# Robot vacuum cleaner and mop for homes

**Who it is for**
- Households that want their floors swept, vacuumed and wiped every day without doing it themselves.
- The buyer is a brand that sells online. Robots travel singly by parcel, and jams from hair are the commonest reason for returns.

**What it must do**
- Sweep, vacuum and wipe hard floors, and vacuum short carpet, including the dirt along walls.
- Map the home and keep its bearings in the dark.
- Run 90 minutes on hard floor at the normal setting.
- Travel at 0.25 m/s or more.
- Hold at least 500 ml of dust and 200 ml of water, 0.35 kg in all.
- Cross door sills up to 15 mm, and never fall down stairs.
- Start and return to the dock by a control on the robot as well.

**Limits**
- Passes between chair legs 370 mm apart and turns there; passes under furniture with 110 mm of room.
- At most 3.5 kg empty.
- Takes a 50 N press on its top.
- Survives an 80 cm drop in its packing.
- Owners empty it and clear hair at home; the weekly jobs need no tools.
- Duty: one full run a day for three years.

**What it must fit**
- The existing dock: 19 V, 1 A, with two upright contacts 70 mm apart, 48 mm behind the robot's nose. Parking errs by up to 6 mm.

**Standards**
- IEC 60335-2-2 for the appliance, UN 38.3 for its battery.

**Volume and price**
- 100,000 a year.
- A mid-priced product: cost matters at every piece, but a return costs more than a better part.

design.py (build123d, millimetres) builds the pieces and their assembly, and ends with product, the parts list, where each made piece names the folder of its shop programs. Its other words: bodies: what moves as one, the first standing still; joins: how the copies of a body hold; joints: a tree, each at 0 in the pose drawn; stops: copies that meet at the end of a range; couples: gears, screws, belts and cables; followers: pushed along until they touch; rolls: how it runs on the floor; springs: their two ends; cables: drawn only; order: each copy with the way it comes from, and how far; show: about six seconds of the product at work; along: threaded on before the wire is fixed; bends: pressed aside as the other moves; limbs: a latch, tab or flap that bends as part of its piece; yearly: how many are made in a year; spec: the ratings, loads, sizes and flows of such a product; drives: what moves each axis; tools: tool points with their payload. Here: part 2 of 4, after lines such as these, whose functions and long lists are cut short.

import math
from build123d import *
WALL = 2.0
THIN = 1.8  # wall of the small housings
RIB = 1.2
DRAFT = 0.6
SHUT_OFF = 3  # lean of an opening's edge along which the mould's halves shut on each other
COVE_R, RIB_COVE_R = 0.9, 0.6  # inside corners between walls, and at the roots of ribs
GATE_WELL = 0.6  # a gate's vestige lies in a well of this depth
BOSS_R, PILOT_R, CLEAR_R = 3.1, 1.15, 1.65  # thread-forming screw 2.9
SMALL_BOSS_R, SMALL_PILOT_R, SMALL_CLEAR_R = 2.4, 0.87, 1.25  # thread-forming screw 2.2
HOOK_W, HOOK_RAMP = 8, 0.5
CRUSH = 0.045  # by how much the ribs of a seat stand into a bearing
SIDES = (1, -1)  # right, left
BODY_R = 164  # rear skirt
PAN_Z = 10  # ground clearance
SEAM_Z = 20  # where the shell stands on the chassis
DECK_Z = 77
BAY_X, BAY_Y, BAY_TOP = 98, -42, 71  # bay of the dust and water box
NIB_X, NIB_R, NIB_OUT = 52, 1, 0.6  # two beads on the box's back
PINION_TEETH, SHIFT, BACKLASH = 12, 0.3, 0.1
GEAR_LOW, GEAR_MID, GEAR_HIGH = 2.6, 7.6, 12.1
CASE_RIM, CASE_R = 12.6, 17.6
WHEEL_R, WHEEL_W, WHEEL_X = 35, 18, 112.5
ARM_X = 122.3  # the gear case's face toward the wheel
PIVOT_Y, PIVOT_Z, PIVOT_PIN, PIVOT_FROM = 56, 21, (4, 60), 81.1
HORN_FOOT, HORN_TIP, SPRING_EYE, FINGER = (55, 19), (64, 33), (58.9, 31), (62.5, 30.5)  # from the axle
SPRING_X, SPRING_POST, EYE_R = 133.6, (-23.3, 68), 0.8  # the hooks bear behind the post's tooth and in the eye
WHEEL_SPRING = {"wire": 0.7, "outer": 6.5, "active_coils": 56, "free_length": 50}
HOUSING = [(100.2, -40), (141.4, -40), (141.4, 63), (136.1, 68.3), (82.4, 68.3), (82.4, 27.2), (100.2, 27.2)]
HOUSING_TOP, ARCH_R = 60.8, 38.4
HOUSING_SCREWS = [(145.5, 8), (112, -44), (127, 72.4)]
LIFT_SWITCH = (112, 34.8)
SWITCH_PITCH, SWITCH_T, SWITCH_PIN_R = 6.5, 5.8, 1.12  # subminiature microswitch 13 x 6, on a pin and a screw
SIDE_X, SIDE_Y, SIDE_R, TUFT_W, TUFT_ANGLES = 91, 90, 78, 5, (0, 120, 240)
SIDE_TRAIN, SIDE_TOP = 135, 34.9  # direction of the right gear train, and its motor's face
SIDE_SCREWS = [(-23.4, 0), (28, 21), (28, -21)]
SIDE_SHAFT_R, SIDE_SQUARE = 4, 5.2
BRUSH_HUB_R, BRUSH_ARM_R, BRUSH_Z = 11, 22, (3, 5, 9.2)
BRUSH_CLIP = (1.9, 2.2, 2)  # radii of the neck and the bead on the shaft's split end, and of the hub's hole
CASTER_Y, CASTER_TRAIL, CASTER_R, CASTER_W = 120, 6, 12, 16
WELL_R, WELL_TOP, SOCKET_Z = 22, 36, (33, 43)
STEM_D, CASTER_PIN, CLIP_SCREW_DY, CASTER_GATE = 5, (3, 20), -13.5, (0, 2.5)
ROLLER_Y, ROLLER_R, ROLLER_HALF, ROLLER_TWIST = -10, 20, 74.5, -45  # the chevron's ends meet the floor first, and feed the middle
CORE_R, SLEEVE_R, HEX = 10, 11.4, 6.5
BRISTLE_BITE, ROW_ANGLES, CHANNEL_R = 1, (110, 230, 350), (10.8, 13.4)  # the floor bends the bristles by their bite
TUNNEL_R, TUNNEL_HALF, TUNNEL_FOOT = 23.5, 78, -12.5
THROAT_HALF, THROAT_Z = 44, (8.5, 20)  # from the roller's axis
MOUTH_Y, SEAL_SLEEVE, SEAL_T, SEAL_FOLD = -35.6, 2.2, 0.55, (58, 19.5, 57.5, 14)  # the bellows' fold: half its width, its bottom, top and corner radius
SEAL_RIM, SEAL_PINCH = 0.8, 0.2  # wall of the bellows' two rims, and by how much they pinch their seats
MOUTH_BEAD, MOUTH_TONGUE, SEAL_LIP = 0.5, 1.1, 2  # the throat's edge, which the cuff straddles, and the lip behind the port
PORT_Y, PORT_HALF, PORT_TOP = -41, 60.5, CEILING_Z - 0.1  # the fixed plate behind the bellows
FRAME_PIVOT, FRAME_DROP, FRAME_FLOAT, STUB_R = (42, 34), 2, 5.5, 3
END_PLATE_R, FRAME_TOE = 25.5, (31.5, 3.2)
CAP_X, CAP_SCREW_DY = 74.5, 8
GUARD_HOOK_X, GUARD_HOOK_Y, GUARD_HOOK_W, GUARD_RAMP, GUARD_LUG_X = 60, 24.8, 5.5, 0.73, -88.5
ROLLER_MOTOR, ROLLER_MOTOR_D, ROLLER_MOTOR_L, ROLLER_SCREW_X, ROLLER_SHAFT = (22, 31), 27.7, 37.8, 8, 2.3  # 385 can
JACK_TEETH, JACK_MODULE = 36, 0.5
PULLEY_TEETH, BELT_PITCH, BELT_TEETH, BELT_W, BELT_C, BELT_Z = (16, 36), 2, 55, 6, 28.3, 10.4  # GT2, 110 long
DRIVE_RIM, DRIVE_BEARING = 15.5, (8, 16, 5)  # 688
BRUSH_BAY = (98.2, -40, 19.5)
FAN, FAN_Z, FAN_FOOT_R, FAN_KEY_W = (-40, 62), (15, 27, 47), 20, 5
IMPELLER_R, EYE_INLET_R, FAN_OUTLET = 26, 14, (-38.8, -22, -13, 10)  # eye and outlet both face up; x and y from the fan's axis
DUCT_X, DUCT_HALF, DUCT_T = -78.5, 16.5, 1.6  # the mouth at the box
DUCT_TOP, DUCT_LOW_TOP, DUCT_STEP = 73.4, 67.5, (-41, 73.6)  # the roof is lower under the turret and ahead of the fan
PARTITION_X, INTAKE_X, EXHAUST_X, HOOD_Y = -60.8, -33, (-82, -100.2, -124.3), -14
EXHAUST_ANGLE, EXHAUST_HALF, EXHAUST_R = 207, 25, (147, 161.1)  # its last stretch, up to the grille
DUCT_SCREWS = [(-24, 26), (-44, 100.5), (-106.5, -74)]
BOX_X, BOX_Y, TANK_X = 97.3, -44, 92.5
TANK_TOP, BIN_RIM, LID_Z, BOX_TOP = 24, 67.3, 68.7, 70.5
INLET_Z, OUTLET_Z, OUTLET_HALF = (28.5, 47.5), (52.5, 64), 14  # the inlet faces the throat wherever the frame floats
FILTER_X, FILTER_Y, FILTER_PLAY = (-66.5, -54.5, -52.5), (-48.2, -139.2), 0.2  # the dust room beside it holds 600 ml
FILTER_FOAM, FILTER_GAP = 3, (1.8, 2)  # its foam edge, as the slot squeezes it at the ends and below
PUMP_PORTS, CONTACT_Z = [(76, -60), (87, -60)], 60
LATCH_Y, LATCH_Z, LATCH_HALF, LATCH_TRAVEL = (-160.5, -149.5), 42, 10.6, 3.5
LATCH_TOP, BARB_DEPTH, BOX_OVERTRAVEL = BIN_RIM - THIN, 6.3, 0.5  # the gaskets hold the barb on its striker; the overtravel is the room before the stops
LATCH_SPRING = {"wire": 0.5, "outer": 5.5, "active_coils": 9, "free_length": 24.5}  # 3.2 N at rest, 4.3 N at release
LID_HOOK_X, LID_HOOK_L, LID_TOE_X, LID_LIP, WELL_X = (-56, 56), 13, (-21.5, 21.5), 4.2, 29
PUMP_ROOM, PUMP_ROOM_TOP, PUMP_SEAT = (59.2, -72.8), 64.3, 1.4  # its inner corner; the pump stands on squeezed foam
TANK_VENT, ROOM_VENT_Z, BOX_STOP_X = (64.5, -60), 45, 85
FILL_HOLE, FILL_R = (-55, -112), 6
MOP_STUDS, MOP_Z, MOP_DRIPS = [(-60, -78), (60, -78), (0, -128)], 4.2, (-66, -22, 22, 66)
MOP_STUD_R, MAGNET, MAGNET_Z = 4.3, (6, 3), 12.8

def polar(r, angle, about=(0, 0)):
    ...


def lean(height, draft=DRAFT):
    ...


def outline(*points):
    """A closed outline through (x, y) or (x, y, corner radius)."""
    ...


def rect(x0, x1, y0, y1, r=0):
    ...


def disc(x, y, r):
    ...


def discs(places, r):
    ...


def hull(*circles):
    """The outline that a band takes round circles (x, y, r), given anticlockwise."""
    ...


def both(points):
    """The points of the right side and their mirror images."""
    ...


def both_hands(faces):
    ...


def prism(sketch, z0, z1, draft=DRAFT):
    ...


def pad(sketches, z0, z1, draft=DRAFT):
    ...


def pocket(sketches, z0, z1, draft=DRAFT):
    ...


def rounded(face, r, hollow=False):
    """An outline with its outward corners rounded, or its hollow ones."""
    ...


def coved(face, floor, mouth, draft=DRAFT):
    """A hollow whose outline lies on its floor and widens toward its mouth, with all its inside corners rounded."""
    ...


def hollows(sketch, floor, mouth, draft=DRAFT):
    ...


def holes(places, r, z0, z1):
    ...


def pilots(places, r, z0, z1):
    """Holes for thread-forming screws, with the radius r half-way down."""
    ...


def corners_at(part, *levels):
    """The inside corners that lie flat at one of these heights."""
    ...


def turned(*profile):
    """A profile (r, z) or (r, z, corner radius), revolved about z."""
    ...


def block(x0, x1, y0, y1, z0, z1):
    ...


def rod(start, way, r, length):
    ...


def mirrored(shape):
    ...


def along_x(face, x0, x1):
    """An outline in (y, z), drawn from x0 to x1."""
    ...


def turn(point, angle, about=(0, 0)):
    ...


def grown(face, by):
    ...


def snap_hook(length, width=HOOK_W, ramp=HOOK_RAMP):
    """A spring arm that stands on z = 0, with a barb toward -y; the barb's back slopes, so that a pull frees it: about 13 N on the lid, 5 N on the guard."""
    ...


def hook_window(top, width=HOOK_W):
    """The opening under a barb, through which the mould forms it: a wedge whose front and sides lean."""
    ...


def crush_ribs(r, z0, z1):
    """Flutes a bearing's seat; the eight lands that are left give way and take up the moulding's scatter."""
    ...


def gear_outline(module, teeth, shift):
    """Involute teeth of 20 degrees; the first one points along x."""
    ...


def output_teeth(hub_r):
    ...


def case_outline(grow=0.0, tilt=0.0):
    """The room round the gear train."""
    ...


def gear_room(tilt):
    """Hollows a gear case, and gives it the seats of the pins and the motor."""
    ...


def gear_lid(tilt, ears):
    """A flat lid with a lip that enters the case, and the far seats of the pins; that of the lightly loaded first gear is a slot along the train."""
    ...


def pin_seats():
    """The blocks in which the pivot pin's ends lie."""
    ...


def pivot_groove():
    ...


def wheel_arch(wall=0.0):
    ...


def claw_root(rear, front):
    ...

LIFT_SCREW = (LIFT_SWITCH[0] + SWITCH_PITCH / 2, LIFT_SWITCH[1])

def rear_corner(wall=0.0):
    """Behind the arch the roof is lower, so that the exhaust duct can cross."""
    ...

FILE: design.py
def make_right_wheel_housing():
    plan, (post_y, post_z) = outline(*HOUSING), SPRING_POST
    with BuildPart() as housing:
        add(prism(outline(*HOUSING[:-1], (*HOUSING[-1], COVE_R)), PIVOT_Z, HOUSING_TOP) - rear_corner())
        add(wheel_arch())
        pad([hull((*p, 3.8), (*q, 5)) for p, q in zip(HOUSING_SCREWS, ((136, 8), (112, -36), (127, 64)))], PIVOT_Z, PIVOT_Z + WALL, 0)
        pad(pin_seats(), PIVOT_Z, PIVOT_Z + 4, 2)
        roof, inset, arch = HOUSING_TOP - THIN, lean(HOUSING_TOP - THIN - PIVOT_Z), wheel_arch(THIN) & block(90, 140, -39, 39, 50, DECK_Z)
        room = coved((grown(plan, -THIN - inset) - grown(pin_seats()[1], inset)).face(), roof, PIVOT_Z) - rear_corner(THIN)
        add([room, arch.fillet(COVE_R, arch.edges().filter_by(GeomType.ELLIPSE)), pivot_groove()], mode=Mode.SUBTRACT)
        pad(rect(ARM_X + 3, HOUSING[1][0] - 1.4, -2.4, -0.4), HOUSING_TOP - THIN, WHEEL_R + CASE_R + THIN, 1)  # upper stop of the arm
        # ways for the horn and the motor's cable
        pocket([outline((125.5, 10), (138.6, 10), (138.6, 62.2), (135, 65.8), (112, 65.8), (112, 59), (121.6, 59), (121.6, 31), (125.5, 31)), rect(85, 92, 40, 58, 2)], HOUSING_TOP - THIN, HOUSING_TOP, 0)
        # the spring's hook, 5.1 inside, drops over a tooth of 2 x 2.4 into a notch, and its pull keeps it there
        claw = [(-1.4, HOUSING_TOP - post_z), (-1.5, -2.1), (2, -2.1), (1.9, 1.7), (0.05, 1.7), (0, -0.35), (-1.5, -0.35), (-1.6, 1.7), (-4, 1.7), (-10, HOUSING_TOP - post_z)]
        add(along_x(outline(*((post_y + y, post_z + z) for y, z in claw)), 120, 140) & prism(claw_root(-16, 16), HOUSING_TOP, DECK_Z, SHUT_OFF))
        pocket(claw_root(-1.4, 2.4), HOUSING_TOP - THIN, HOUSING_TOP, 0)
        # pin and screw boss of the lift switch
        pad(disc(LIFT_SWITCH[0] - SWITCH_PITCH / 2, LIFT_SWITCH[1], SWITCH_PIN_R), HOUSING_TOP, HOUSING_TOP + 5, 0)
        pad(disc(*LIFT_SCREW, SMALL_BOSS_R), HOUSING_TOP - THIN, HOUSING_TOP - 4.5)
        pilots([LIFT_SCREW], SMALL_PILOT_R, HOUSING_TOP, HOUSING_TOP - 4.5)
        pad(rect(138.8, 138.8 + RIB, 20, 56), HOUSING_TOP, HOUSING_TOP + 5, 1)  # keeps the cliff sensor's lead out of the horn's way
        holes(HOUSING_SCREWS, CLEAR_R, PIVOT_Z, PIVOT_Z + WALL)
    return housing.part


def make_left_wheel_housing():
    return mirrored(make_right_wheel_housing())


def wheel_spring_ends(side):
    return Vector(side * SPRING_X, *SPRING_POST), Vector(side * SPRING_X, SPRING_EYE[0] - EYE_R, WHEEL_R + SPRING_EYE[1])


WHEEL_SPRING_L = round((wheel_spring_ends(1)[1] - wheel_spring_ends(1)[0]).length - 0.1, 1)
LATCH_SPRING_L = LATCH_Z - TANK_TOP


def coil_spring(spring, length):
    with BuildPart() as coil:
        pad(disc(0, 0, spring["outer"] / 2) - disc(0, 0, spring["outer"] / 2 - spring["wire"]), 0, length, 0)
    return coil.part


def make_wheel_spring():
    return coil_spring(WHEEL_SPRING, WHEEL_SPRING_L)


def make_latch_spring():
    return coil_spring(LATCH_SPRING, LATCH_SPRING_L)


# ---- side brushes. In a gear case's own frame the output is z, pointing down, and the train lies along x.

def side_ears():
    return [hull((x, y, 3.9), (x * 0.8 + 2, y * 0.6, 5)) for x, y in SIDE_SCREWS]


def make_side_gear_case():
    with BuildPart() as case:
        pad(case_outline(THIN), CASE_RIM, 0)
        pad(side_ears(), CASE_RIM, CASE_RIM - THIN, 0)
        gear_room(0)
        pad(disc(0, 0, 5), GEAR_LOW - 0.1, -2.6, 1)
        pocket(disc(0, 0, 3.3), GEAR_LOW, -1.2, 1)
        holes(SIDE_SCREWS, CLEAR_R, CASE_RIM - THIN, CASE_RIM)
    return case.part


def make_side_gear_lid():
    foot = SIDE_TOP - PAN_Z - WALL - 1.7
    with BuildPart() as lid:
        gear_lid(0, side_ears())
        pad(disc(0, 0, SIDE_SHAFT_R + 2.2), CASE_RIM + THIN, foot)
        pad(disc(0, 0, 4.6), CASE_RIM, GEAR_HIGH + 0.1, 0)
        pocket(disc(0, 0, SIDE_SHAFT_R - 0.2), GEAR_HIGH, foot)
        holes(SIDE_SCREWS, CLEAR_R, CASE_RIM, CASE_RIM + THIN)
    return lid.part


def make_brush_gear():
    """Output gear and shaft in one, with a square end that takes the brush's torque; the beaded tip is split, and lets the brush go at a pull of about 25 N, or more until the bead's corners beside the slit wear."""
    shoulder, end, catch = SIDE_TOP - BRUSH_Z[2] - 0.2, SIDE_TOP - BRUSH_Z[1] - 1.2, SIDE_TOP - BRUSH_Z[1]
    neck, bead, _ = BRUSH_CLIP
    with BuildPart() as gear:
        output_teeth(4.4)
        pad(disc(0, 0, 4.4), GEAR_MID, GEAR_HIGH)
        pad(disc(0, 0, SIDE_SHAFT_R - 0.3), GEAR_HIGH, shoulder)
        pad(Rot(0, 0, SIDE_TRAIN) * rect(-SIDE_SQUARE / 2, SIDE_SQUARE / 2, -SIDE_SQUARE / 2, SIDE_SQUARE / 2, 0.8), shoulder, end)
        pad(disc(0, 0, 3.2), GEAR_LOW, -0.8, 1)
        pocket(disc(0, 0, 1.8), -0.8, end - 8)
        add(turned((0, end - 0.1), (neck, end - 0.1), (neck, catch), (bead, catch + 0.6), (bead, catch + 0.7), (neck - 0.4, catch + 1.6), (0, catch + 1.6)))
        pocket(Rot(0, 0, SIDE_TRAIN) * rect(-0.7, 0.7, -4, 4), catch + 2, end - 6.5)
    return gear.part


def brush_hub_envelope():
    arms = [Rot(0, 0, a) * rect(-TUFT_W / 2 - 1.6, TUFT_W / 2 + 1.6, 0, BRUSH_ARM_R, 1) for a in TUFT_ANGLES]
    return prism(disc(0, 0, BRUSH_HUB_R) + arms, *BRUSH_Z[1:], 2)


def make_brush_hub():
    low, foot, top = BRUSH_Z
    arms = [Rot(0, 0, a) for a in TUFT_ANGLES]
    # bevels under the arms' sides and tips, which slide over a sill
    side, tip = TUFT_W / 2 + 0.3, BRUSH_ARM_R - 2
    wedge = Solid.extrude(Plane.XZ.offset(-BRUSH_HUB_R) * outline((side - 1, foot - 1), (side + 3, foot - 1), (side + 3, foot + 3)), (0, BRUSH_ARM_R, 0))
    bevels = [wedge, wedge.mirror(Plane.YZ), along_x(outline((tip - 1, foot - 1), (tip + 4, foot - 1), (tip + 4, foot + 4)), -6, 6)]
    with BuildPart() as hub:
        add(brush_hub_envelope())
        add([arm * bevel for arm in arms for bevel in bevels], mode=Mode.SUBTRACT)
        pocket([disc(0, 0, BRUSH_HUB_R - 1.6) - disc(0, 0, 5.4), *(a * rect(-TUFT_W / 2, TUFT_W / 2, BRUSH_HUB_R + 0.5, BRUSH_ARM_R + 1) for a in arms)], foot, top - 1.6, 0)
        add(turned((2.6, low), (3.3, low), (5.3, foot), (2.5, foot)))  # guards the shaft's tip, and slides over a sill
        pocket(rect(-SIDE_SQUARE / 2 - 0.08, SIDE_SQUARE / 2 + 0.08, -SIDE_SQUARE / 2 - 0.08, SIDE_SQUARE / 2 + 0.08, 0.6), top, foot + 1.2)
        holes([(0, 0)], BRUSH_CLIP[2], low, top)
    return hub.part


def make_brush_tuft():
    """As the floor bends it."""
    root = BRUSH_Z[2] - 1.6
    with BuildPart() as tuft:
        add(along_x(outline((BRUSH_HUB_R + 0.5, root), (BRUSH_ARM_R + 2, root), (SIDE_R, 1.5), (SIDE_R, 0), (BRUSH_ARM_R + 2, root - 2.2), (BRUSH_HUB_R + 0.5, root - 2.2)), -TUFT_W / 2, TUFT_W / 2))
    return tuft.part


def washer(bore, outside, thick):
    with BuildPart() as ring:
        with BuildSketch():
            Circle(outside / 2)
            Circle(bore / 2, mode=Mode.SUBTRACT)
        extrude(amount=thick)
    return ring.part


FELT_RING = (7.2, 13, 2)


def make_felt_ring():
    return washer(*FELT_RING)


# ---- caster

FORK_Z = (16.5, 28.5)


def caster_pin_room():
    return rod((-CASTER_PIN[1] / 2 - 1.5, -CASTER_TRAIL, CASTER_R), (1, 0, 0), CASTER_PIN[0] / 2 - 0.025, 60)


def make_caster_fork():
    rim, top = FORK_Z
    r = WELL_R - 1.5
    with BuildPart() as fork:
        add(turned((0, top), (r - 4, top), (r - 0.3, top - 4.5, 3), (r, rim), (r - THIN, rim), (r - THIN - 0.3, top - 5.2, 1.5), (r - 4.8, top - WALL, 2), (0, top - WALL)))
        pad([rect(s * (CASTER_W / 2 + 0.1), s * (CASTER_W / 2 + 2.6), -CASTER_TRAIL - 5, -CASTER_TRAIL + 5) for s in SIDES], top - WALL, CASTER_R - 4)
        pad(disc(0, 0, 4.8), top, SOCKET_Z[0])
        pad(disc(0, 0, 4.8), top - WALL, top - 3.6, 0)
        fillet(corners_at(fork.part, top, top - WALL).filter_by(lambda edge: abs((edge @ 0.5).X) < CASTER_W / 2 + 0.5), COVE_R)
        holes([(0, 0)], STEM_D / 2 - 0.02, rim, SOCKET_Z[0])
        add(caster_pin_room(), mode=Mode.SUBTRACT)
    return fork.part


def make_caster_roller():
    half = CASTER_W / 2
    with BuildPart() as roller:
        with BuildSketch(Plane.XZ):
            with BuildLine():
                ThreePointArc((CASTER_R - 2, -half), (CASTER_R, 0), (CASTER_R - 2, half))
                Polyline((CASTER_R - 2, half), (0, half), (0, -half), (CASTER_R - 2, -half))
            make_face()
        revolve(axis=Axis.Z)
        for s in SIDES:
            pocket(disc(0, 0, CASTER_R - 3.3) - disc(0, 0, 3.4), s * half, s * 0.9, 1)
        holes([(0, 0)], CASTER_PIN[0] / 2 + 0.1, -half, half)
        holes([CASTER_GATE], 1.2, half, half - GATE_WELL)
    return roller.part


STEM_Z, CLIP_GROOVE = (FORK_Z[1] - 3.4, SOCKET_Z[1] + 4.5), (4, SOCKET_Z[1], SOCKET_Z[1] + WALL)


def stem_profile():
    (low, high), r = STEM_Z, STEM_D / 2
    return [(0, low), (r - 0.4, low), (r, low + 0.7), (r, high - 0.7), (r - 0.4, high), (0, high)]


def make_caster_stem():
    d, low, high = CLIP_GROOVE
    with BuildPart() as stem:
        add(turned(*stem_profile()))
        pocket(disc(0, 0, STEM_D) - disc(0, 0, d / 2), low, high, 0)
    return stem.part


def make_caster_clip():
    """Two prongs lie in the stem's groove; their edges slope both ways, so the caster is pulled out for cleaning and pushed back."""
    inside, outside, root = CLIP_GROOVE[0] / 2 + 0.1, 3.7, CLIP_SCREW_DY + 3.5
    prong = outline((inside + 0.6, 0), (outside, 0), (outside, WALL), (inside + 0.6, WALL), (inside, WALL - 0.6), (inside, 0.6))
    with BuildPart() as clip:
        pad(outline((-outside, root), (-outside, root - 7, 2), (outside, root - 7, 2), (outside, root)), 0, WALL, 0)
        with BuildSketch(Plane.XZ.offset(-root)):
            add(both_hands([prong]))
        extrude(amount=root - 3)
        holes([(0, CLIP_SCREW_DY)], SMALL_CLEAR_R, 0, WALL)
    return clip.part


# ---- roller and brush frame. The end plates' own frame: the roller's axis is z, x points forward and y up.

FRAME_STUB = (FRAME_PIVOT[0] - ROLLER_Y, FRAME_PIVOT[1] - ROLLER_R)
JACK_GAP = JACK_MODULE * (JACK_TEETH + PINION_TEETH) / 2
JACK_WAY = math.degrees(math.atan2(ROLLER_MOTOR[1], ROLLER_MOTOR[0]) + math.acos((math.hypot(*ROLLER_MOTOR) ** 2 + BELT_C ** 2 - JACK_GAP ** 2) / (2 * math.hypot(*ROLLER_MOTOR) * BELT_C)))
JACK = polar(BELT_C, JACK_WAY)
MOTOR_WAY = math.degrees(math.atan2(ROLLER_MOTOR[1] - JACK[1], ROLLER_MOTOR[0] - JACK[0]))
ROLLER_MOTOR_SCREWS = [polar(ROLLER_SCREW_X, MOTOR_WAY - s * 90, ROLLER_MOTOR) for s in SIDES]
DRIVE_SCREWS = [polar(16.5, 175), (25.5, 10.9), polar(13.8, 125, JACK)]
JACK_PIN = (2, 16)
ROLLER_RATIO = JACK_TEETH / PINION_TEETH * PULLEY_TEETH[1] / PULLEY_TEETH[0]
DUCT_Z = round(ROLLER_R + turn((0, 0), -FRAME_FLOAT, FRAME_STUB)[1] + END_PLATE_R, 2)  # the duct, backed by the deck, is the frame's left upper stop
PEAK_AT = turn(DRIVE_SCREWS[2], -FRAME_FLOAT, FRAME_STUB)
DRIVE_PEAK = (ROLLER_Y + PEAK_AT[0], round(ROLLER_R + PEAK_AT[1] + SMALL_BOSS_R - lean(6), 2))  # where the drive case meets the right one


def arch(r, flare=0.0):
    """Round above the roller's axis, straight below it."""
    corners = [(-r, 0), (-r - flare, TUNNEL_FOOT), (r + flare, TUNNEL_FOOT), (r, 0)]
    return Face(Wire([Edge.make_three_point_arc((r, 0), (0, r), (-r, 0)), *(Edge.make_line(a, b) for a, b in zip(corners, corners[1:]))]))


def tunnel_envelope(wall=0.0):
    return along_x(arch(TUNNEL_R - wall, 0.15 if wall else -0.15), -TUNNEL_HALF - 5, TUNNEL_HALF + 5)


def guard_hooks():
    return [Location((x * GUARD_HOOK_X, s * GUARD_HOOK_Y, TUNNEL_FOOT), (0, 0, 90 - 90 * s)) for x in SIDES for s in SIDES]


def make_brush_tunnel():
    lug = outline((TUNNEL_R - 0.5, 0), (GUARD_HOOK_Y - 0.1, 0), (GUARD_HOOK_Y - 0.1, -0.8), (TUNNEL_R - 0.5, -3))
    with BuildPart() as tunnel:
        add(tunnel_envelope())
        add(tunnel_envelope(WALL), mode=Mode.SUBTRACT)
        add(prism(rect(-TUNNEL_HALF, TUNNEL_HALF, -40, 40), 0, 30) + prism(rect(-TUNNEL_HALF, TUNNEL_HALF, -40, 40), 0, -20), mode=Mode.INTERSECT)
        add([along_x(lug, x * GUARD_HOOK_X - GUARD_HOOK_W / 2, x * GUARD_HOOK_X + GUARD_HOOK_W / 2).rotate(Axis.Z, a) for x in SIDES for a in (0, 180)])  # the guard's latches catch here
        pocket(rect(-THROAT_HALF, THROAT_HALF, -TUNNEL_R + 2.6, -12.3, 1), 30, 0)  # way of the dirt
        pocket(rect(-THROAT_HALF, THROAT_HALF, -TUNNEL_R - 1, -15), 30, THROAT_Z[0])
    return tunnel.part


def throat_saddle():
    """The tunnel's outside, in the throat's own frame: z runs forward from its mouth."""
    return rod((-80, 0, ROLLER_Y - MOUTH_Y), (1, 0, 0), TUNNEL_R, 160)


def throat_outline(grow=0.0):
    low, high = THROAT_Z
    return rect(-THROAT_HALF - 2.2 - grow, THROAT_HALF + 2.2 + grow, low - 2.2 - grow, high + 2.4 + grow, 2 + grow)


THROAT_L = ROLLER_Y - MOUTH_Y - 10.5


def make_brush_throat():
    """Leads from the tunnel to the bellows, whose cuff hooks over a bead round its mouth and lies in a rebate inside it."""
    low, high = THROAT_Z
    with BuildPart() as throat:
        pad(throat_outline(), SEAL_RIM, THROAT_L)
        pad(throat_outline(MOUTH_BEAD), SEAL_RIM, 0)
        pocket(throat_outline(-MOUTH_TONGUE), SEAL_SLEEVE, 0, -DRAFT)
        pocket(rect(-THROAT_HALF - 0.2, THROAT_HALF + 0.2, low - 0.2, high + 0.3, 0.5), SEAL_SLEEVE, 25, -DRAFT)
        add(throat_saddle(), mode=Mode.SUBTRACT)
    return throat.part


def inlet_opening(grow=0.0, z=0.0):
    """The box's inlet, in a frame whose origin lies at the height z."""
    return rect(-THROAT_HALF - grow, THROAT_HALF + grow, INLET_Z[0] - z - grow, INLET_Z[1] - z + grow, 1 + grow)


SEAL_DEPTH = MOUTH_Y - PORT_Y - THIN
PORT_TOE, PORT_LAND = SEAM_Z - 3, 0.3
PORT_REBATE = SEAL_RIM - SEAL_PINCH - PORT_LAND  # floor of the rebate for the bellows' lip


def seal_fold(wall=0.0):
    half, low, top, corner = SEAL_FOLD
    fold = prism(rect(wall - half, half - wall, low - ROLLER_R + wall, top - ROLLER_R - wall, corner - wall), -wall, wall - SEAL_DEPTH, 0)
    return fold.fillet(SEAL_DEPTH / 2 - 0.1 - wall, fold.edges().filter_by(Plane.XY))


def make_inlet_seal():
    """A bellows of one deep fold, in silicone of 30 Shore A, which rolls under the frame's own weight. Its cuff straddles the throat's edge and hooks over the bead;
    its neck is buttoned through the port, where the foam gasket covers and clamps the lip."""
    back = -SEAL_DEPTH - THIN - PORT_LAND
    with BuildPart() as seal:
        add(seal_fold())
        add(seal_fold(SEAL_T), mode=Mode.SUBTRACT)
        pad(throat_outline(MOUTH_BEAD + SEAL_RIM), -SEAL_RIM, SEAL_SLEEVE, 0)  # cuff
        pocket(throat_outline(MOUTH_BEAD) - throat_outline(-MOUTH_TONGUE), 0, SEAL_RIM, 0)
        pocket(throat_outline(-SEAL_PINCH) - throat_outline(-MOUTH_TONGUE), SEAL_RIM, SEAL_SLEEVE, 0)
        pocket(throat_outline(-MOUTH_TONGUE - SEAL_RIM), -SEAL_RIM, SEAL_SLEEVE, 0)
        pad(inlet_opening(SEAL_RIM, ROLLER_R), -SEAL_DEPTH, back, 0)  # neck
        pad(inlet_opening(SEAL_LIP, ROLLER_R), back, back + SEAL_RIM, 0)
        pocket(inlet_opening(0, ROLLER_R), back, SEAL_T - SEAL_DEPTH, 0)
    return seal.part


PORT_TONGUES = [(-47, 47, BAY_Y - PORT_Y - 0.1), *((s * 50.5, s * 56, BRUSH_BAY[1] - PORT_Y + 0.25) for s in SIDES)]  # from x, to x, and the face that lies on the bar
INLET_GASKET = (2 * THROAT_HALF, INLET_Z[1] - INLET_Z[0], 4, 4.2)  # opening, thickness and width of the foam


def make_inlet_port():
    """In its own frame y points up and z forward. It straddles the chassis's bar, and the deck's ribs hold its top; the box's inlet seals on its back."""
    wing, rib = LID_HOOK_X[1] + 6.8, SEAL_FOLD[2] + 5
    with BuildPart() as port:
        pad(outline(*both([(wing, SEAM_Z), (wing, DUCT_Z - 2), (PORT_HALF, DUCT_Z - 2), (PORT_HALF, PORT_TOP)])), 0, THIN, 0)
        pad(inlet_opening(INLET_GASKET[3] + 0.8), -PORT_LAND, 0, 0)  # land for the gasket
        pocket(inlet_opening(SEAL_RIM), -PORT_LAND, THIN, 0)
        pocket(inlet_opening(SEAL_LIP + 0.1), -PORT_LAND, PORT_REBATE, 0)
        pad(rect(-50, 50, rib, rib + RIB + 0.2), THIN, THIN + 5, 1)
        for x0, x1, face in PORT_TONGUES:
            back = face + math.copysign(RIB, face)
            add([block(x0, x1, PORT_TOE, SEAM_Z, face, back), block(x0, x1, SEAM_Z, SEAM_Z + RIB, THIN / 2, back)])
    return port.part


def make_inlet_gasket():
    """Self-adhesive, on the port."""
    return foam(*INLET_GASKET)

def frame_arm():
    """The arm that reaches to the pivot, with its stub and the toe that lands on the chassis when the robot is lifted."""
    pad([hull((24.5, 7.5, 5), (*FRAME_STUB, 4.6)), disc(*FRAME_TOE, turn(FRAME_TOE, FRAME_DROP, FRAME_STUB)[1] + ROLLER_R - SEAM_Z)], 0, 3, 0)
    pad(disc(*FRAME_STUB, STUB_R), 0, -6.5)
    pocket(disc(*FRAME_STUB, 1.3), 3, -5, 1)


def drive_outline(grow=0.0):
    circles = [(0, 0, 13.2), (*ROLLER_MOTOR_SCREWS[0], 3.3), (*ROLLER_MOTOR, 5.6), (*ROLLER_MOTOR_SCREWS[1], 3.3), (*JACK, 10.5)]
    return hull(*((x, y, r + grow) for x, y, r in circles))


def make_drive_case():
    bore, inside = DRIVE_BEARING[1] / 2, TUNNEL_R - WALL
    with BuildPart() as case:
        pad(arch(TUNNEL_R), 0, WALL, 0)
        frame_arm()
        pad([drive_outline(WALL), *discs(DRIVE_SCREWS, SMALL_BOSS_R)], 0, DRIVE_RIM)
        pocket(drive_outline(), DRIVE_RIM, WALL)
        pad([(arch(inside) - arch(inside - 1.5)) & rect(-30, 30, -8, 30), (disc(0, 0, 14.6) - disc(0, 0, 13.1)) & rect(-30, 30, -8, 30)], 0, -2.5, 0)  # spigot in the tunnel, hair guard
        pad(disc(0, 0, bore + THIN), WALL, DRIVE_BEARING[2] + 1)
        add(turned((0, 0), (bore - 1.5, 0), (bore - 1.5, 1), (bore - CRUSH, 1), (bore - CRUSH, 3.9), (bore + 0.15, 6), (0, 6)), mode=Mode.SUBTRACT)
        crush_ribs(bore, 6, 1)
        pad(disc(*JACK, 2.2), GEAR_LOW - 0.1, 0, 0)
        holes([JACK], JACK_PIN[0] / 2 - 0.015, 0, GEAR_LOW)  # the pin is shut in between the motor's face and the cover
        holes([ROLLER_MOTOR], 5.05, 0, WALL)
        holes(ROLLER_MOTOR_SCREWS, 1.4, 0, WALL)
        pilots(DRIVE_SCREWS, SMALL_PILOT_R, DRIVE_RIM, DRIVE_RIM - 10)
    return case.part


def make_drive_cover():
    with BuildPart() as cover:
        pad([drive_outline(THIN), *discs(DRIVE_SCREWS, SMALL_BOSS_R)], DRIVE_RIM, DRIVE_RIM + THIN, 0)
        pad((drive_outline(-0.1) - drive_outline(-1.3)) & rect(-30, 40, 11, 50), DRIVE_RIM, DRIVE_RIM - 1.2, 0)
        pad([disc(*JACK, 2.4), disc(0, 0, 4.6)], DRIVE_RIM, DRIVE_RIM - 0.6, 0)
        holes([JACK], JACK_PIN[0] / 2 + 0.03, DRIVE_RIM - 1, JACK_PIN[1] + 0.1)
        holes([(0, 0)], 3.1, DRIVE_RIM - 1, DRIVE_RIM + THIN)
        holes(DRIVE_SCREWS, SMALL_CLEAR_R, DRIVE_RIM, DRIVE_RIM + THIN)
    return cover.part


def make_end_plate():
    with BuildPart() as plate:
        pad(arch(END_PLATE_R), 0, WALL, 0)
        frame_arm()
        pad((arch(END_PLATE_R) - arch(TUNNEL_R)) & rect(-30, 30, -8, 30), 0, -3, 0)  # collar round the tunnel
        pocket(arch(ROLLER_R + 0.6), -1, 4, 0)
    return mirrored(plate.part)


def make_roller_cap():
    """Carries the roller's idle end, and comes out with it."""
    with BuildPart() as cap:
        pad(arch(ROLLER_R + 0.4), 0, 3.1, 0)
        pad(arch(ROLLER_R + 2.5) & rect(-30, 30, 13.5, 30), WALL + 0.1, 3.7, 0)
        pocket(disc(0, 0, 17) - disc(0, 0, 5), 0, 1.4, 0)
        pad(disc(0, 0, 4.2), 3.1, 8.5, 1)
        holes([(0, 0)], 2.1, 0, 7)
    return cap.part


def pulley_outline(teeth):
    r = teeth * BELT_PITCH / (2 * math.pi) - 0.254
    return disc(0, 0, r) - [Rot(0, 0, 360 * k / teeth) * hull((r - 0.2, 0, 0.58), (r + 0.3, 0, 0.74)) for k in range(teeth)]


def make_jack_gear():
    face = BELT_Z - BELT_W / 2 - 0.5
    with BuildPart() as gear:
        pad(gear_outline(JACK_MODULE, JACK_TEETH, -SHIFT), GEAR_LOW, face, 0)
        pad(pulley_outline(PULLEY_TEETH[0]), face, DRIVE_RIM - 0.7, 0)
        pocket(disc(0, 0, 6.8) - disc(0, 0, 2.6), GEAR_LOW, face - 1.8, 0)
        holes([(0, 0)], JACK_PIN[0] / 2 + 0.1, 0, DRIVE_RIM)
    return gear.part


def hexagon(across):
    return outline(*(polar(across / math.sqrt(3), a) for a in range(0, 360, 60)))


def make_roller_pulley():
    low, high, seat = BELT_Z - BELT_W / 2 - 0.4, BELT_Z + BELT_W / 2 + 0.4, DRIVE_BEARING[0] / 2
    with BuildPart() as pulley:
        pad(pulley_outline(PULLEY_TEETH[1]), low, high, 0)
        pad(disc(0, 0, 12.5), high, high + 1, 0)  # flange
        pocket(disc(0, 0, 8.8) - disc(0, 0, 4.2), high + 1, low + THIN, 1)
        fillet(corners_at(pulley.part, low + THIN), COVE_R)
        add(turned((0, 0), (seat - 0.2, 0), (seat + 0.01, 3.1), (seat + 0.01, 6), (5, 6), (5, low), (0, low)))
        pad(hexagon(HEX), 0, -7.5, 1)
        pad(disc(0, 0, 3), high + 1, DRIVE_RIM + THIN, 0)
        pocket(disc(0, 0, 1.7), DRIVE_RIM + THIN, -5.5)
    return pulley.part


def belt_runs():
    r1, r2 = (n * BELT_PITCH / (2 * math.pi) for n in PULLEY_TEETH)
    slope = math.asin((r1 - r2) / BELT_C)
    return r1, r2, slope, BELT_C * math.cos(slope)


def belt_point(s, h):
    """The point s along the belt, clockwise from the top of the small pulley, and h outside the pitch line."""
    r1, r2, a, run = belt_runs()
    wrap = r2 * (math.pi - 2 * a)
    if s < run:
        return (r1 + h) * math.sin(a) + s * math.cos(a), (r1 + h) * math.cos(a) - s * math.sin(a)
    if s < run + wrap:
        return polar(r2 + h, math.degrees(math.pi / 2 - a - (s - run) / r2), (BELT_C, 0))
    if s < 2 * run + wrap:
        s -= run + wrap
        return BELT_C + (r2 + h) * math.sin(a) - s * math.cos(a), -(r2 + h) * math.cos(a) - s * math.sin(a)
    return polar(r1 + h, math.degrees(a - math.pi / 2 - (s - 2 * run - wrap) / r1))


def make_timing_belt():
    tooth = [(-0.68, -0.254), (-0.48, -0.725), (-0.22, -0.96), (0.22, -0.96), (0.48, -0.725), (0.68, -0.254)]
    r1, r2 = belt_runs()[:2]
    with BuildPart() as belt:
        pad(hull((0, 0, r1 + 0.38), (BELT_C, 0, r2 + 0.38)), -BELT_W / 2, BELT_W / 2, 0)
        pocket(outline(*(belt_point((k + 0.5) * BELT_PITCH + u, h) for k in range(BELT_TEETH) for u, h in tooth)), -BELT_W, BELT_W, 0)
    return belt.part


def make_roller_tube():
    with BuildPart() as tube:
        with BuildSketch(Plane.YZ):
            Circle(CORE_R)
            Circle(CORE_R - WALL, mode=Mode.SUBTRACT)
        extrude(amount=ROLLER_HALF, both=True)
    return tube.part


def wound(section):
    """A section that winds from the roller's middle to its right end."""
    return Solid.extrude_linear_with_rotation(Plane.YZ * section, (0, 0, 0), (SLEEVE_HALF, 0, 0), ROLLER_TWIST)


def chevron(section):
    half = wound(section)
    return half + half.mirror(Plane.YZ)


SLEEVE_HALF = ROLLER_HALF - 0.2


def dovetail(grow=0.0):
    """The foot of a bristle strip: 3.8 wide at the bottom and 2.2 at the neck."""
    low, neck = CHANNEL_R
    return [(neck, 1.1 + grow), (low - grow, 1.9 + grow), (low - grow, -1.9 - grow), (neck, -1.1 - grow)]


def make_roller_sleeve():
    """Three fins, and between them three dovetail channels for the bristle strips."""
    neck = CHANNEL_R[1]
    fin = chevron(outline((SLEEVE_R - 0.6, -0.9), (ROLLER_R, -0.6), (ROLLER_R, 0.6), (SLEEVE_R - 0.6, 0.9)))
    ridge = chevron(outline((CORE_R + 0.1, -3.9), (neck, -2.8), (neck, 2.8), (CORE_R + 0.1, 3.9)))
    channel = chevron(outline(*dovetail(0.04), (neck + 1, -1.14), (neck + 1, 1.14)))
    with BuildPart() as sleeve:
        with BuildSketch(Plane.YZ):
            Circle(SLEEVE_R)
            Circle(CORE_R, mode=Mode.SUBTRACT)
        extrude(amount=SLEEVE_HALF, both=True)
        add([*(fin.rotate(Axis.X, a - 60) for a in ROW_ANGLES), *(ridge.rotate(Axis.X, a) for a in ROW_ANGLES)])
        add([channel.rotate(Axis.X, a) for a in ROW_ANGLES], mode=Mode.SUBTRACT)
    return sleeve.part


def make_bristle_row():
    """It is slid into its channel from the roller's end, and the plug's flange shuts it in."""
    tip = ROLLER_R + BRISTLE_BITE
    with BuildPart() as row:
        add(wound(outline(*dovetail(), polar(tip, -5), polar(tip, 5))))
    return row.part


def make_left_bristle_row():
    return mirrored(make_bristle_row())


def roller_plug():
    """Flange on z = 0 against the tube's end, spigot toward -z."""
    pad(disc(0, 0, 12.3), 0, WALL, 0)
    add(turned((0, 0), (CORE_R - WALL - 0.02, 0), (CORE_R - WALL - 0.02, -2.9), (CORE_R - WALL - 0.15, -10), (0, -10)))


def make_drive_plug():
    with BuildPart() as plug:
        roller_plug()
        pocket(hexagon(HEX + 0.2), WALL, -6.5, 1)
        pocket(disc(0, 0, 6.6) - disc(0, 0, 5), -10, -1, 1)
    return plug.part


def make_idle_plug():
    with BuildPart() as plug:
        roller_plug()
        pad(disc(0, 0, 4), WALL, TUNNEL_HALF - ROLLER_HALF - 0.3, 0)
        pocket(disc(0, 0, 6.2) - disc(0, 0, 3.9), -10, 0, 1)
        add(turned((0, -8), (1.97, -8), (1.97, -4), (2.05, 3.2), (0, 3.2)), mode=Mode.SUBTRACT)
    return plug.part


GUARD_MOUTH, SCRAPER = 17, (148, 5.7, 0.5)  # the scraper gives under 1.4 N, so the frame rests on the roller


def make_brush_guard():
    """A finger under its lug peels it off, to take the roller out."""
    low, half, rear = TUNNEL_FOOT - THIN, GUARD_HOOK_Y + 1.9, -GUARD_MOUTH - SCRAPER[2]
    with BuildPart() as guard:
        add(along_x(outline((-half, TUNNEL_FOOT), (-half, low), (half - 1, low), (half, low + 1), (half, TUNNEL_FOOT)), -TUNNEL_HALF - 5.5, TUNNEL_HALF - 0.1))
        pocket(rect(-ROLLER_HALF - 1, ROLLER_HALF + 1, -GUARD_MOUTH, GUARD_MOUTH, 2), low, TUNNEL_FOOT, 2)
        pad([rect(-TUNNEL_HALF + 0.5, TUNNEL_HALF - 0.5, s * 20, s * (TUNNEL_R - WALL)) for s in SIDES], TUNNEL_FOOT, TUNNEL_FOOT + 2.8, 2)
        pad(rect(-TUNNEL_HALF - 5.2, -TUNNEL_HALF - 3.2, -18, 18), TUNNEL_FOOT, TUNNEL_FOOT + 6)  # keeps the roller's cap in
        pad(rect(-SCRAPER[0] / 2, SCRAPER[0] / 2, rear - 1.5, rear), low, low - 2)  # carries the scraper
        pad(rect(GUARD_LUG_X, -TUNNEL_HALF, -14, 14, 3), low, TUNNEL_FOOT, 0)
        add([place * hook_window(GUARD_RAMP - TUNNEL_FOOT, GUARD_HOOK_W) for place in guard_hooks()], mode=Mode.SUBTRACT)
        add([place * snap_hook(-TUNNEL_FOOT, GUARD_HOOK_W, GUARD_RAMP) for place in guard_hooks()])
    return guard.part


def make_scraper():
    with BuildPart() as scraper:
        with BuildSketch():
            RectangleRounded(*SCRAPER[:2], 0.6)
        extrude(amount=SCRAPER[2])
    return scraper.part


def make_pivot_cap():
    with BuildPart() as cap:
        pad(rect(-3, 3, -CAP_SCREW_DY - 3, CAP_SCREW_DY + 3, 2), 0, WALL, 0)
        add(rod((-3, 0, 0), (1, 0, 0), STUB_R + WALL, 6) & prism(rect(-3, 3, -9, 9), 0, 9, 1))
        add(rod((-4, 0, 0), (1, 0, 0), STUB_R + 0.1, 8), mode=Mode.SUBTRACT)
        holes([(0, s * CAP_SCREW_DY) for s in SIDES], SMALL_CLEAR_R, 0, WALL)
    return cap.part


# ---- air duct

def exhaust_end(r, across):
    return turn((r, across), EXHAUST_ANGLE)


def duct_outline(grow=0.0, open_end=False):
    """Intake and exhaust side by side: from the box to the fan's eye, and from its outlet over the wheel housing's rear corner to the grille."""
    (inner, beside, outer), front, (start, end) = EXHAUST_X, DUCT_STEP[1], EXHAUST_R
    left, right, over = DUCT_X - DUCT_HALF, DUCT_X + DUCT_HALF, 4 if open_end else 0
    plan = outline((left, BAY_Y), (right, BAY_Y), (right, BAY_Y + 5), (INTAKE_X, HOOD_Y), (INTAKE_X, front), (inner, front), (inner, 26), (beside, 8), (beside, HOOD_Y), (outer, HOOD_Y),
                   (outer, BAY_Y - 2), exhaust_end(start, -EXHAUST_HALF), exhaust_end(end + 9, -EXHAUST_HALF), exhaust_end(end + 9, EXHAUST_HALF), exhaust_end(start, EXHAUST_HALF),
                   (-117, -76), (beside - 1, -60), (beside - 1, BAY_Y + beside - 1 - left))
    with BuildSketch(mode=Mode.PRIVATE) as sketch:
        add([grown(plan, grow) if grow else plan, disc(*FAN, EYE_INLET_R + 3 + grow)])
        Circle(end + over, mode=Mode.INTERSECT)
    return sketch.face()


def partition():
    left, inset = DUCT_X - DUCT_HALF, DUCT_T * math.sqrt(2)
    knee = BAY_Y + PARTITION_X - left
    return outline((left + DUCT_T, BAY_Y + 1), (PARTITION_X + DUCT_T, knee + 1), (PARTITION_X + DUCT_T, DUCT_STEP[1] - 0.5),
                   (PARTITION_X, DUCT_STEP[1] - 0.5), (PARTITION_X, knee + 1 - DUCT_T + inset), (left, BAY_Y + 1 - DUCT_T + inset))


def over_arch():
    """Here the wheel housing's arch is the duct's floor."""
    floor, beside, outer = DUCT_Z + DUCT_T, *EXHAUST_X[1:]
    room = prism(rect(outer - 4, beside + 4, BAY_Y, HOOD_Y + 2), floor, DUCT_TOP, SHUT_OFF) & prism(rect(outer - 9, beside + 0.35, BAY_Y - 9, 0), floor, DUCT_TOP)
    return rod((beside + 9, 0, WHEEL_R), (-1, 0, 0), ARCH_R + 0.3, 50) & room


def duct_mouths():
    """The openings in the cover's walls, all with leaning edges: to the box, over the arch, and to the grille."""
    floor, end = DUCT_Z + DUCT_T, EXHAUST_R[1]
    right, left = (DUCT_X + s * (OUTLET_HALF + 0.7) for s in SIDES)
    mouth = outline((left, BAY_Y - 4), (right, BAY_Y - 4), (right, BAY_Y + 3), (left + 2, BAY_Y + 3), (left, BAY_Y + 1))  # its inner corner runs along the partition
    intake = prism(mouth, floor, OUTLET_Z[1] + 0.2, SHUT_OFF)
    exhaust = Rot(0, 0, EXHAUST_ANGLE) * rect(end - 9, end + 4, -EXHAUST_HALF - 4, EXHAUST_HALF + 4) - disc(0, 0, end - 1.4)
    return [intake, over_arch(), prism(exhaust, floor, DUCT_TOP - DUCT_T, SHUT_OFF)]


def fan_outlet(grow=0.0):
    x0, x1, y0, y1 = FAN_OUTLET
    return rect(x0 - grow, x1 + grow, y0 - grow, y1 + grow, 1.5 + grow)


def make_duct_floor():
    top, ears = DUCT_Z + DUCT_T, [(-36, 26), (-42, 72), (-113, -67)]
    with BuildPart() as floor:
        pad([duct_outline(), *(hull((*p, 4), (*q, 8)) for p, q in zip(DUCT_SCREWS, ears)), disc(*FAN, EYE_INLET_R + 5)], DUCT_Z, top, 0)
        tongue = duct_outline(-DUCT_T - 0.05) - duct_outline(-DUCT_T - 1.2) - [rect(-130, DUCT_X + DUCT_HALF, -52, HOOD_Y + 2), rect(PARTITION_X - 22, -20, 44, 90)]
        pad(tongue & disc(0, 0, EXHAUST_R[0]), top, top + 1.2, 0)  # tongue of the weld
        pocket(rect(EXHAUST_X[2] - 1, EXHAUST_X[1] - 0.1, -math.sqrt((ARCH_R + 0.3) ** 2 - (DUCT_Z - WHEEL_R) ** 2), 0), DUCT_Z, top, 0)
        pocket([disc(*FAN, EYE_INLET_R), Pos(*FAN) * fan_outlet()], DUCT_Z, top, 0)
        holes(DUCT_SCREWS, CLEAR_R, DUCT_Z, top)
    return floor.part


def duct_envelope():
    x, y = DUCT_STEP
    lower = prism(outline((x, -60), (0, -60), (0, 100), (-100, 100), (-100, y + 0.1), (x, y + 0.1)), DUCT_TOP, DUCT_LOW_TOP)
    return prism(duct_outline(), DUCT_Z + DUCT_T, DUCT_TOP) - lower


def make_duct_cover():
    floor, roof = DUCT_Z + DUCT_T, DUCT_TOP - DUCT_T
    with BuildPart() as cover:
        add(duct_envelope())
        fillet(corners_at(cover.part, DUCT_LOW_TOP), COVE_R)
        low, rise = DUCT_LOW_TOP - DUCT_T, lean(roof - floor)
        exhaust, intake = (duct_outline(-DUCT_T - rise, True) - partition()).faces().sort_by(Axis.X)
        intake = rounded(intake, COVE_R + 0.2)
        hollows(exhaust, roof, floor)
        hollows(intake & rect(-170, DUCT_STEP[0] - DUCT_T, -170, DUCT_STEP[1] - DUCT_T - rise), roof, floor)
        hollows(rounded(grown(intake, lean(roof - low)), COVE_R, hollow=True), low, floor)
        add(duct_mouths(), mode=Mode.SUBTRACT)
    return cover.part


FAN_GASKET_T, FAN_PAD = 5, (16, 39, 3)
OUTLET_GASKET = (2 * OUTLET_HALF, OUTLET_Z[1] - OUTLET_Z[0], 3.5, 3.6)  # opening, thickness and width of the foam
EXHAUST_FOAM, BATTERY_PAD = (47.4, 20.2, 6), (40, 24, 3)  # the exhaust's foam has open cells, all others closed ones


def make_fan_gasket():
    """Round the eye and the outlet; it also holds the fan down on its pad."""
    rim = EYE_INLET_R + 5
    with BuildPart() as gasket:
        pad(rect(-rim, rim, -rim, rim, rim - 1) + fan_outlet(2.8) + rect(-25, -10, -11, 11), 0, FAN_GASKET_T, 0)
        pocket([disc(0, 0, EYE_INLET_R), fan_outlet()], 0, FAN_GASKET_T, 0)
    return gasket.part


def make_fan_pad():
    return washer(*FAN_PAD)


def foam(width, height, thick, frame=0.0):
    with BuildPart() as piece:
        with BuildSketch():
            RectangleRounded(width + 2 * frame, height + 2 * frame, 2.5)
            if frame:
                RectangleRounded(width, height, 1, mode=Mode.SUBTRACT)
        extrude(amount=thick)
    return piece.part


def make_outlet_gasket():
    return foam(*OUTLET_GASKET)


def make_exhaust_foam():
    return foam(*EXHAUST_FOAM)


def make_battery_pad():
    return foam(*BATTERY_PAD)


# ---- dust and water box

BIN_FLOOR = TANK_TOP + THIN
BIN_WALL = 2.4  # at the floor; it thins toward the rim


def box_outline(inset=0.0, half=BOX_X, corner=0.8):
    plan = (disc(0, 0, BODY_R - inset) & rect(inset - half, half - inset, -170, BOX_Y - inset)).face()
    return plan.fillet_2d(max(3 - inset, corner), plan.vertices())


def bin_inset(z):
    """How far the bin's inside lies within its outline at the height z."""
    return BIN_WALL - lean(z - TANK_TOP)


def box_face(z):
    """The y of the bin's front at the height z."""
    return BOX_Y - lean(z - TANK_TOP)


def latch_tower(grow=0.0):
    return rect(-LATCH_HALF - 0.6 - grow, LATCH_HALF + 0.6 + grow, LATCH_Y[0] - 0.5 - grow * 3, LATCH_Y[1] + 0.6 + grow)


def tank_room():
    lower = coved(box_outline(THIN + 0.1, TANK_X), PAN_Z + THIN, SEAM_Z + WALL) & turned((0, PAN_Z), (149.5, PAN_Z), (161.7, SEAM_Z - 0.4, 2), (161.8, 30), (0, 30))
    return lower + prism(box_outline(THIN), TANK_TOP, SEAM_Z + THIN, 0) - prism(latch_tower(3.4), PAN_Z, TANK_TOP + 1)


def make_tank():
    """Its step rides on the bay's rails; the bin's floor is welded onto its rim and standpipe, as its roof."""
    outlet = PUMP_PORTS[1]
    rail_relief = Solid.extrude(Plane.XZ * outline((BOX_X - 1.7, SEAM_Z - 1), (BOX_X + 1, SEAM_Z - 1), (BOX_X + 1, SEAM_Z + 1.7)), (0, -170, 0))  # clears the cove of the bay's wall
    with BuildPart() as tank:
        add(prism(box_outline(0, TANK_X), SEAM_Z, PAN_Z) & turned((0, PAN_Z), (152.3, PAN_Z), (165, SEAM_Z), (0, SEAM_Z)))
        pad(box_outline(), TANK_TOP, SEAM_Z)
        add([rail_relief, rail_relief.mirror(Plane.YZ)], mode=Mode.SUBTRACT)
        pad(both_hands([disc(NIB_X, -math.sqrt((BODY_R + NIB_OUT - NIB_R) ** 2 - NIB_X ** 2), NIB_R)]), TANK_TOP, SEAM_Z)
        add(tank_room(), mode=Mode.SUBTRACT)
        hollows(latch_tower(1.5), TANK_TOP - THIN, PAN_Z)  # finger recess
        pad(disc(0, sum(LATCH_Y) / 2, 2), TANK_TOP, LATCH_Z - LATCH_TRAVEL)  # guides the latch's spring and stops the latch
        pad(discs(MOP_STUDS, MOP_STUD_R + 1.7), PAN_Z + 1, MAGNET_Z + MAGNET[1] + THIN)
        pad(disc(*outlet, 3.9), PAN_Z + 1, TANK_TOP)
        pad([rect(x - RIB / 2, x + RIB / 2, -125, -90) for x in (-30, 30)], PAN_Z + 1, TANK_TOP - 2)  # baffles
        fillet(corners_at(tank.part, PAN_Z + THIN).filter_by(lambda edge: abs((edge @ 0.5).X) < outlet[0] - 9 and (edge @ 0.5).Y > LATCH_Y[1] + 3), COVE_R)
        pocket(discs(MOP_STUDS, MOP_STUD_R + 0.3), PAN_Z, MAGNET_Z, 2)
        holes(MOP_STUDS, MAGNET[0] / 2 + 0.05, MAGNET_Z, MAGNET_Z + MAGNET[1])
        pocket(disc(*outlet, 1.5), TANK_TOP, PAN_Z)
        holes([FILL_HOLE], FILL_R, PAN_Z, PAN_Z + THIN)
    return tank.part


def bin_openings():
    """Inlet, outlet, the pump room's vent and the contacts' holes in the front wall."""
    front = Plane((0, BOX_Y + 1, 0), x_dir=(1, 0, 0), z_dir=(0, -1, 0))
    ways = [inlet_opening(), rect(DUCT_X - OUTLET_HALF, DUCT_X + OUTLET_HALF, *OUTLET_Z, 1), disc(TANK_VENT[0], ROOM_VENT_Z, 1.25), *(disc(x, CONTACT_Z, 1.53) for x, y in PUMP_PORTS)]
    return [Solid.extrude(front * way, (0, -4, 0)) for way in ways]


def latch_window():
    return block(-9, 9, -200, LATCH_Y[0] + 0.5, LATCH_Z + 2, LATCH_Z + 18)


TOE_TOP = BIN_RIM - 1.5


def toe_windows():
    """In the rear wall, for the lid's toes, with room for them to tilt."""
    return [block(x - HOOK_W / 2 - 0.3, x + HOOK_W / 2 + 0.3, -200, -155, LID_Z - LID_LIP - 1, TOE_TOP) for x in LID_TOE_X]


def bin_room():
    return prism(box_outline(bin_inset(BIN_FLOOR), corner=COVE_R + 0.2), BIN_FLOOR, BIN_RIM, -DRAFT)


def wells(grow=0.0):
    """The latch's tower and the two wells of the lid's toes; they lie outside the sealed chamber."""
    return rect(-WELL_X - grow, WELL_X + grow, -170, LATCH_Y[1] + 0.6 + grow)


def barb_collar(grow=0.0):
    return rect(-10.5 - grow, 10.5 + grow, -170, LATCH_Y[0] + BARB_DEPTH + 2.2 + grow)


def pump_room(grow=0.0):
    return rect(PUMP_ROOM[0] - grow, 99, PUMP_ROOM[1] - grow, BOX_Y)


SEAL_X = sum(FILTER_X[:2]) / 2  # the sealing line between the dirty and the clean side


def make_dust_bin():
    left, right, front, rear = FILTER_X[0] - FILTER_PLAY, FILTER_X[2] + FILTER_PLAY, FILTER_Y[0] + FILTER_GAP[0], FILTER_Y[1] - FILTER_GAP[0]
    lug_z = LID_Z - LID_HOOK_L
    lug = outline((BOX_Y - 1, lug_z), (BOX_Y + 0.45, lug_z), (BOX_Y + 0.45, lug_z + 0.8), (BOX_Y - 1, lug_z + 3))
    with BuildPart() as dust_bin:
        pad(box_outline(), TANK_TOP, BIN_RIM)
        # the dust room with the filter's slot, the pump's room, the latch's tower, and beside it the wells
        rails = [rect(x, x + 2, *y) for x in (left - 2, right) for y in ((front - 5, front + 1.4), (rear - 1.8, rear + 6))]
        rails += [rect(left - 2, right + 2, rear - 2.2, rear), rect(SEAL_X - 1.2, SEAL_X + 1.2, -160, rear - 1)]
        walls = [*rails, pump_room(WALL + 0.2) - pump_room(), wells(WALL + 0.2) - wells(-0.2), rect(-LATCH_HALF - 2.6, LATCH_HALF + 2.6, -170, LATCH_Y[1] + 1)]
        hollows(box_outline(bin_inset(BIN_FLOOR), corner=COVE_R + 0.2) - walls, BIN_FLOOR, BIN_RIM)
        add(bin_room() & prism(pump_room(WALL + 3), PUMP_ROOM_TOP, BIN_RIM, 0), mode=Mode.SUBTRACT)
        add(bin_room() & block(left - 4, left + 2, front - 6, BOX_Y, OUTLET_Z[0] - 1, BIN_RIM), mode=Mode.SUBTRACT)  # the rail before the outlet ends under it
        pad(barb_collar() & box_outline(lean(BIN_RIM - TANK_TOP) + 0.05), BIN_RIM, BOX_TOP)
        pocket(latch_tower(), TANK_TOP, LATCH_TOP)
        pocket(rect(-8.35, 8.35, LATCH_Y[0] - 0.11, LATCH_Y[0] + BARB_DEPTH + 0.2), BOX_TOP, LATCH_TOP)
        pad((box_outline(THIN + 0.05) - box_outline(THIN + 1.25)) - latch_tower(3.6), TANK_TOP, TANK_TOP - 1.5, 0)  # tongue of the weld
        add([along_x(lug, x - HOOK_W / 2, x + HOOK_W / 2) for x in LID_HOOK_X])
        add([*bin_openings(), latch_window(), *toe_windows()], mode=Mode.SUBTRACT)
        holes(PUMP_PORTS, 2.5, TANK_TOP, BIN_FLOOR)  # 0.5 of room round the pump's ports; its gasket seals them
        holes([TANK_VENT], 1.25, TANK_TOP, BIN_FLOOR)  # air follows the water through two membranes
    return dust_bin.part


PUMP_AT, PUMP_H = (sum(x for x, y in PUMP_PORTS) / 2, PUMP_PORTS[0][1]), 33


def make_pump_cover():
    """Welded into the pump's room, which it shuts against dust and rinsing water; its ring presses the pump onto the gasket."""
    under = PUMP_ROOM_TOP - THIN
    with BuildPart() as cover:
        rise = lean(PUMP_ROOM_TOP - BIN_FLOOR)
        pad(rounded((pump_room(rise) & box_outline(bin_inset(PUMP_ROOM_TOP))).face(), COVE_R + 0.2 + rise), PUMP_ROOM_TOP, under)
        pad(disc(*PUMP_AT, 3.6) - disc(*PUMP_AT, 2.4), under, BIN_FLOOR + PUMP_SEAT + PUMP_H, 0)
    return cover.part


def make_pump_gasket():
    with BuildPart() as gasket:
        with BuildSketch():
            RectangleRounded(21, 12, 4)
            with Locations(*((x - PUMP_AT[0], 0) for x, y in PUMP_PORTS)):
                Circle(2, mode=Mode.SUBTRACT)
        extrude(amount=LID_FOAM)
    return gasket.part


def lid_hooks():
    return [Location((x, BOX_Y + 0.55, LID_Z), (0, 180, 0)) for x in LID_HOOK_X]


LID_INSET, LIP_INSET, LIP_T, LID_FOAM = lean(BIN_RIM - TANK_TOP), bin_inset(BIN_RIM) + 0.3, 1.6, 2


def make_bin_lid():
    """Its toes go into the rear wall; then it is swung down, led by its bevelled lip, until the hooks catch and squeeze the gasket."""
    foot, clear = LID_Z - LID_LIP, [wells(3.5), rect(FILTER_X[0] - 3.5, FILTER_X[2] + 3.5, -170, 0)]
    toes = [rect(x - HOOK_W / 2, x + HOOK_W / 2, -170, -150) for x in LID_TOE_X]
    with BuildPart() as lid:
        pad(box_outline(LIP_INSET, corner=2), LID_Z, LID_Z - 2, 0)
        pad(box_outline(LIP_INSET, corner=2), LID_Z - 2, foot, 24)
        pocket([box_outline(LIP_INSET + LIP_T), *clear], foot, LID_Z)
        pad([box_outline(LID_INSET), *(rect(x - 6, x + 6, BOX_Y - 3, BOX_Y + 2.45) for x in LID_HOOK_X)], LID_Z, BOX_TOP, 0)
        pocket(barb_collar(1), LID_Z, BOX_TOP, 0)
        pad([(box_outline(LIP_INSET) - box_outline(LIP_INSET + WALL)) & toe for toe in toes], LID_Z, foot, 1)
        pad([(box_outline(LID_INSET + 0.1) - box_outline(LIP_INSET + 1)) & grown(toe, -0.1) for toe in toes], foot, TOE_TOP - 0.03, 0)
        add([place * hook_window(LID_HOOK_L + HOOK_RAMP) for place in lid_hooks()], mode=Mode.SUBTRACT)
        add([place * snap_hook(LID_HOOK_L) for place in lid_hooks()])
    return lid.part


def make_lid_gasket():
    """Self-adhesive; it runs round the rim and across the filter's top."""
    with BuildPart() as gasket:
        pad(box_outline(LID_INSET) - wells(-0.2), 0, LID_FOAM, 0)
        pocket(box_outline(LIP_INSET) - wells(1.8) - rect(SEAL_X - 3, SEAL_X + 3, -170, 0), 0, LID_FOAM, 0)
    return gasket.part


def make_box_latch():
    """In its own frame y points up and z forward. A finger in its pocket pushes it down; the striker does so over a ramp of 27 degrees."""
    high, deep = LATCH_TOP - LATCH_Z, LATCH_Y[1] - LATCH_Y[0]
    neck = BOX_TOP - LATCH_Z
    with BuildPart() as latch:
        pad(rect(-LATCH_HALF, LATCH_HALF, 0, high, 0.8), 0, deep)
        add(along_x(outline((high - 1, 0), (neck + 2.8, 0), (neck + 2.8, 0.8), (neck, BARB_DEPTH), (high - 1, BARB_DEPTH)), -9, 9) & prism(rect(-8, 8, 0, 40), 0, deep))
        pocket(rect(-LATCH_HALF + WALL, LATCH_HALF - WALL, 5.5, 17, 1.5), 0, deep - THIN, 1)
        pocket([rect(-LATCH_HALF + THIN, LATCH_HALF - THIN, *y, 0.5) for y in ((1.7, 3.9), (18.8, high - THIN))], deep, THIN, 1)
        pocket(rect(-6, 6, high + 0.3, neck - 1.2, 0.5), BARB_DEPTH, WALL, 1)
    return latch.part


FLAP = (2 * THROAT_HALF + 3, INLET_Z[1] - INLET_Z[0] + 8, 0.5)
FLAP_ROOT = FLAP[1] / 2 - 5


def make_inlet_flap():
    """Bonded along its top; the air lifts it, and it falls shut when the fan stops."""
    return foam(*FLAP)


def make_tank_plug():
    """Its bead springs out inside the tank."""
    inside = PAN_Z + THIN
    with BuildPart() as plug:
        add(turned((FILL_R - 2, PAN_Z), (0, PAN_Z), (0, PAN_Z - 1.4), (FILL_R + 3, PAN_Z - 1.4, 0.5), (FILL_R + 3, PAN_Z), (FILL_R + 0.25, PAN_Z),
                   (FILL_R + 0.25, inside), (FILL_R + 0.7, inside + 0.5), (FILL_R + 0.7, inside + 0.9), (FILL_R - 0.6, PAN_Z + 4.5), (FILL_R - 2, PAN_Z + 4.5)))
        pad(rect(FILL_R, FILL_R + 10, -3.5, 3.5, 2), PAN_Z - 1.4, PAN_Z, 0)  # pull tab
    return plug.part


def mop_outline(grow=0.0):
    plan = (disc(0, 0, 156 + grow) & rect(-122 - grow, 122 + grow, -170, -52 + grow)).face()
    return plan.fillet_2d(8 + grow, plan.vertices())
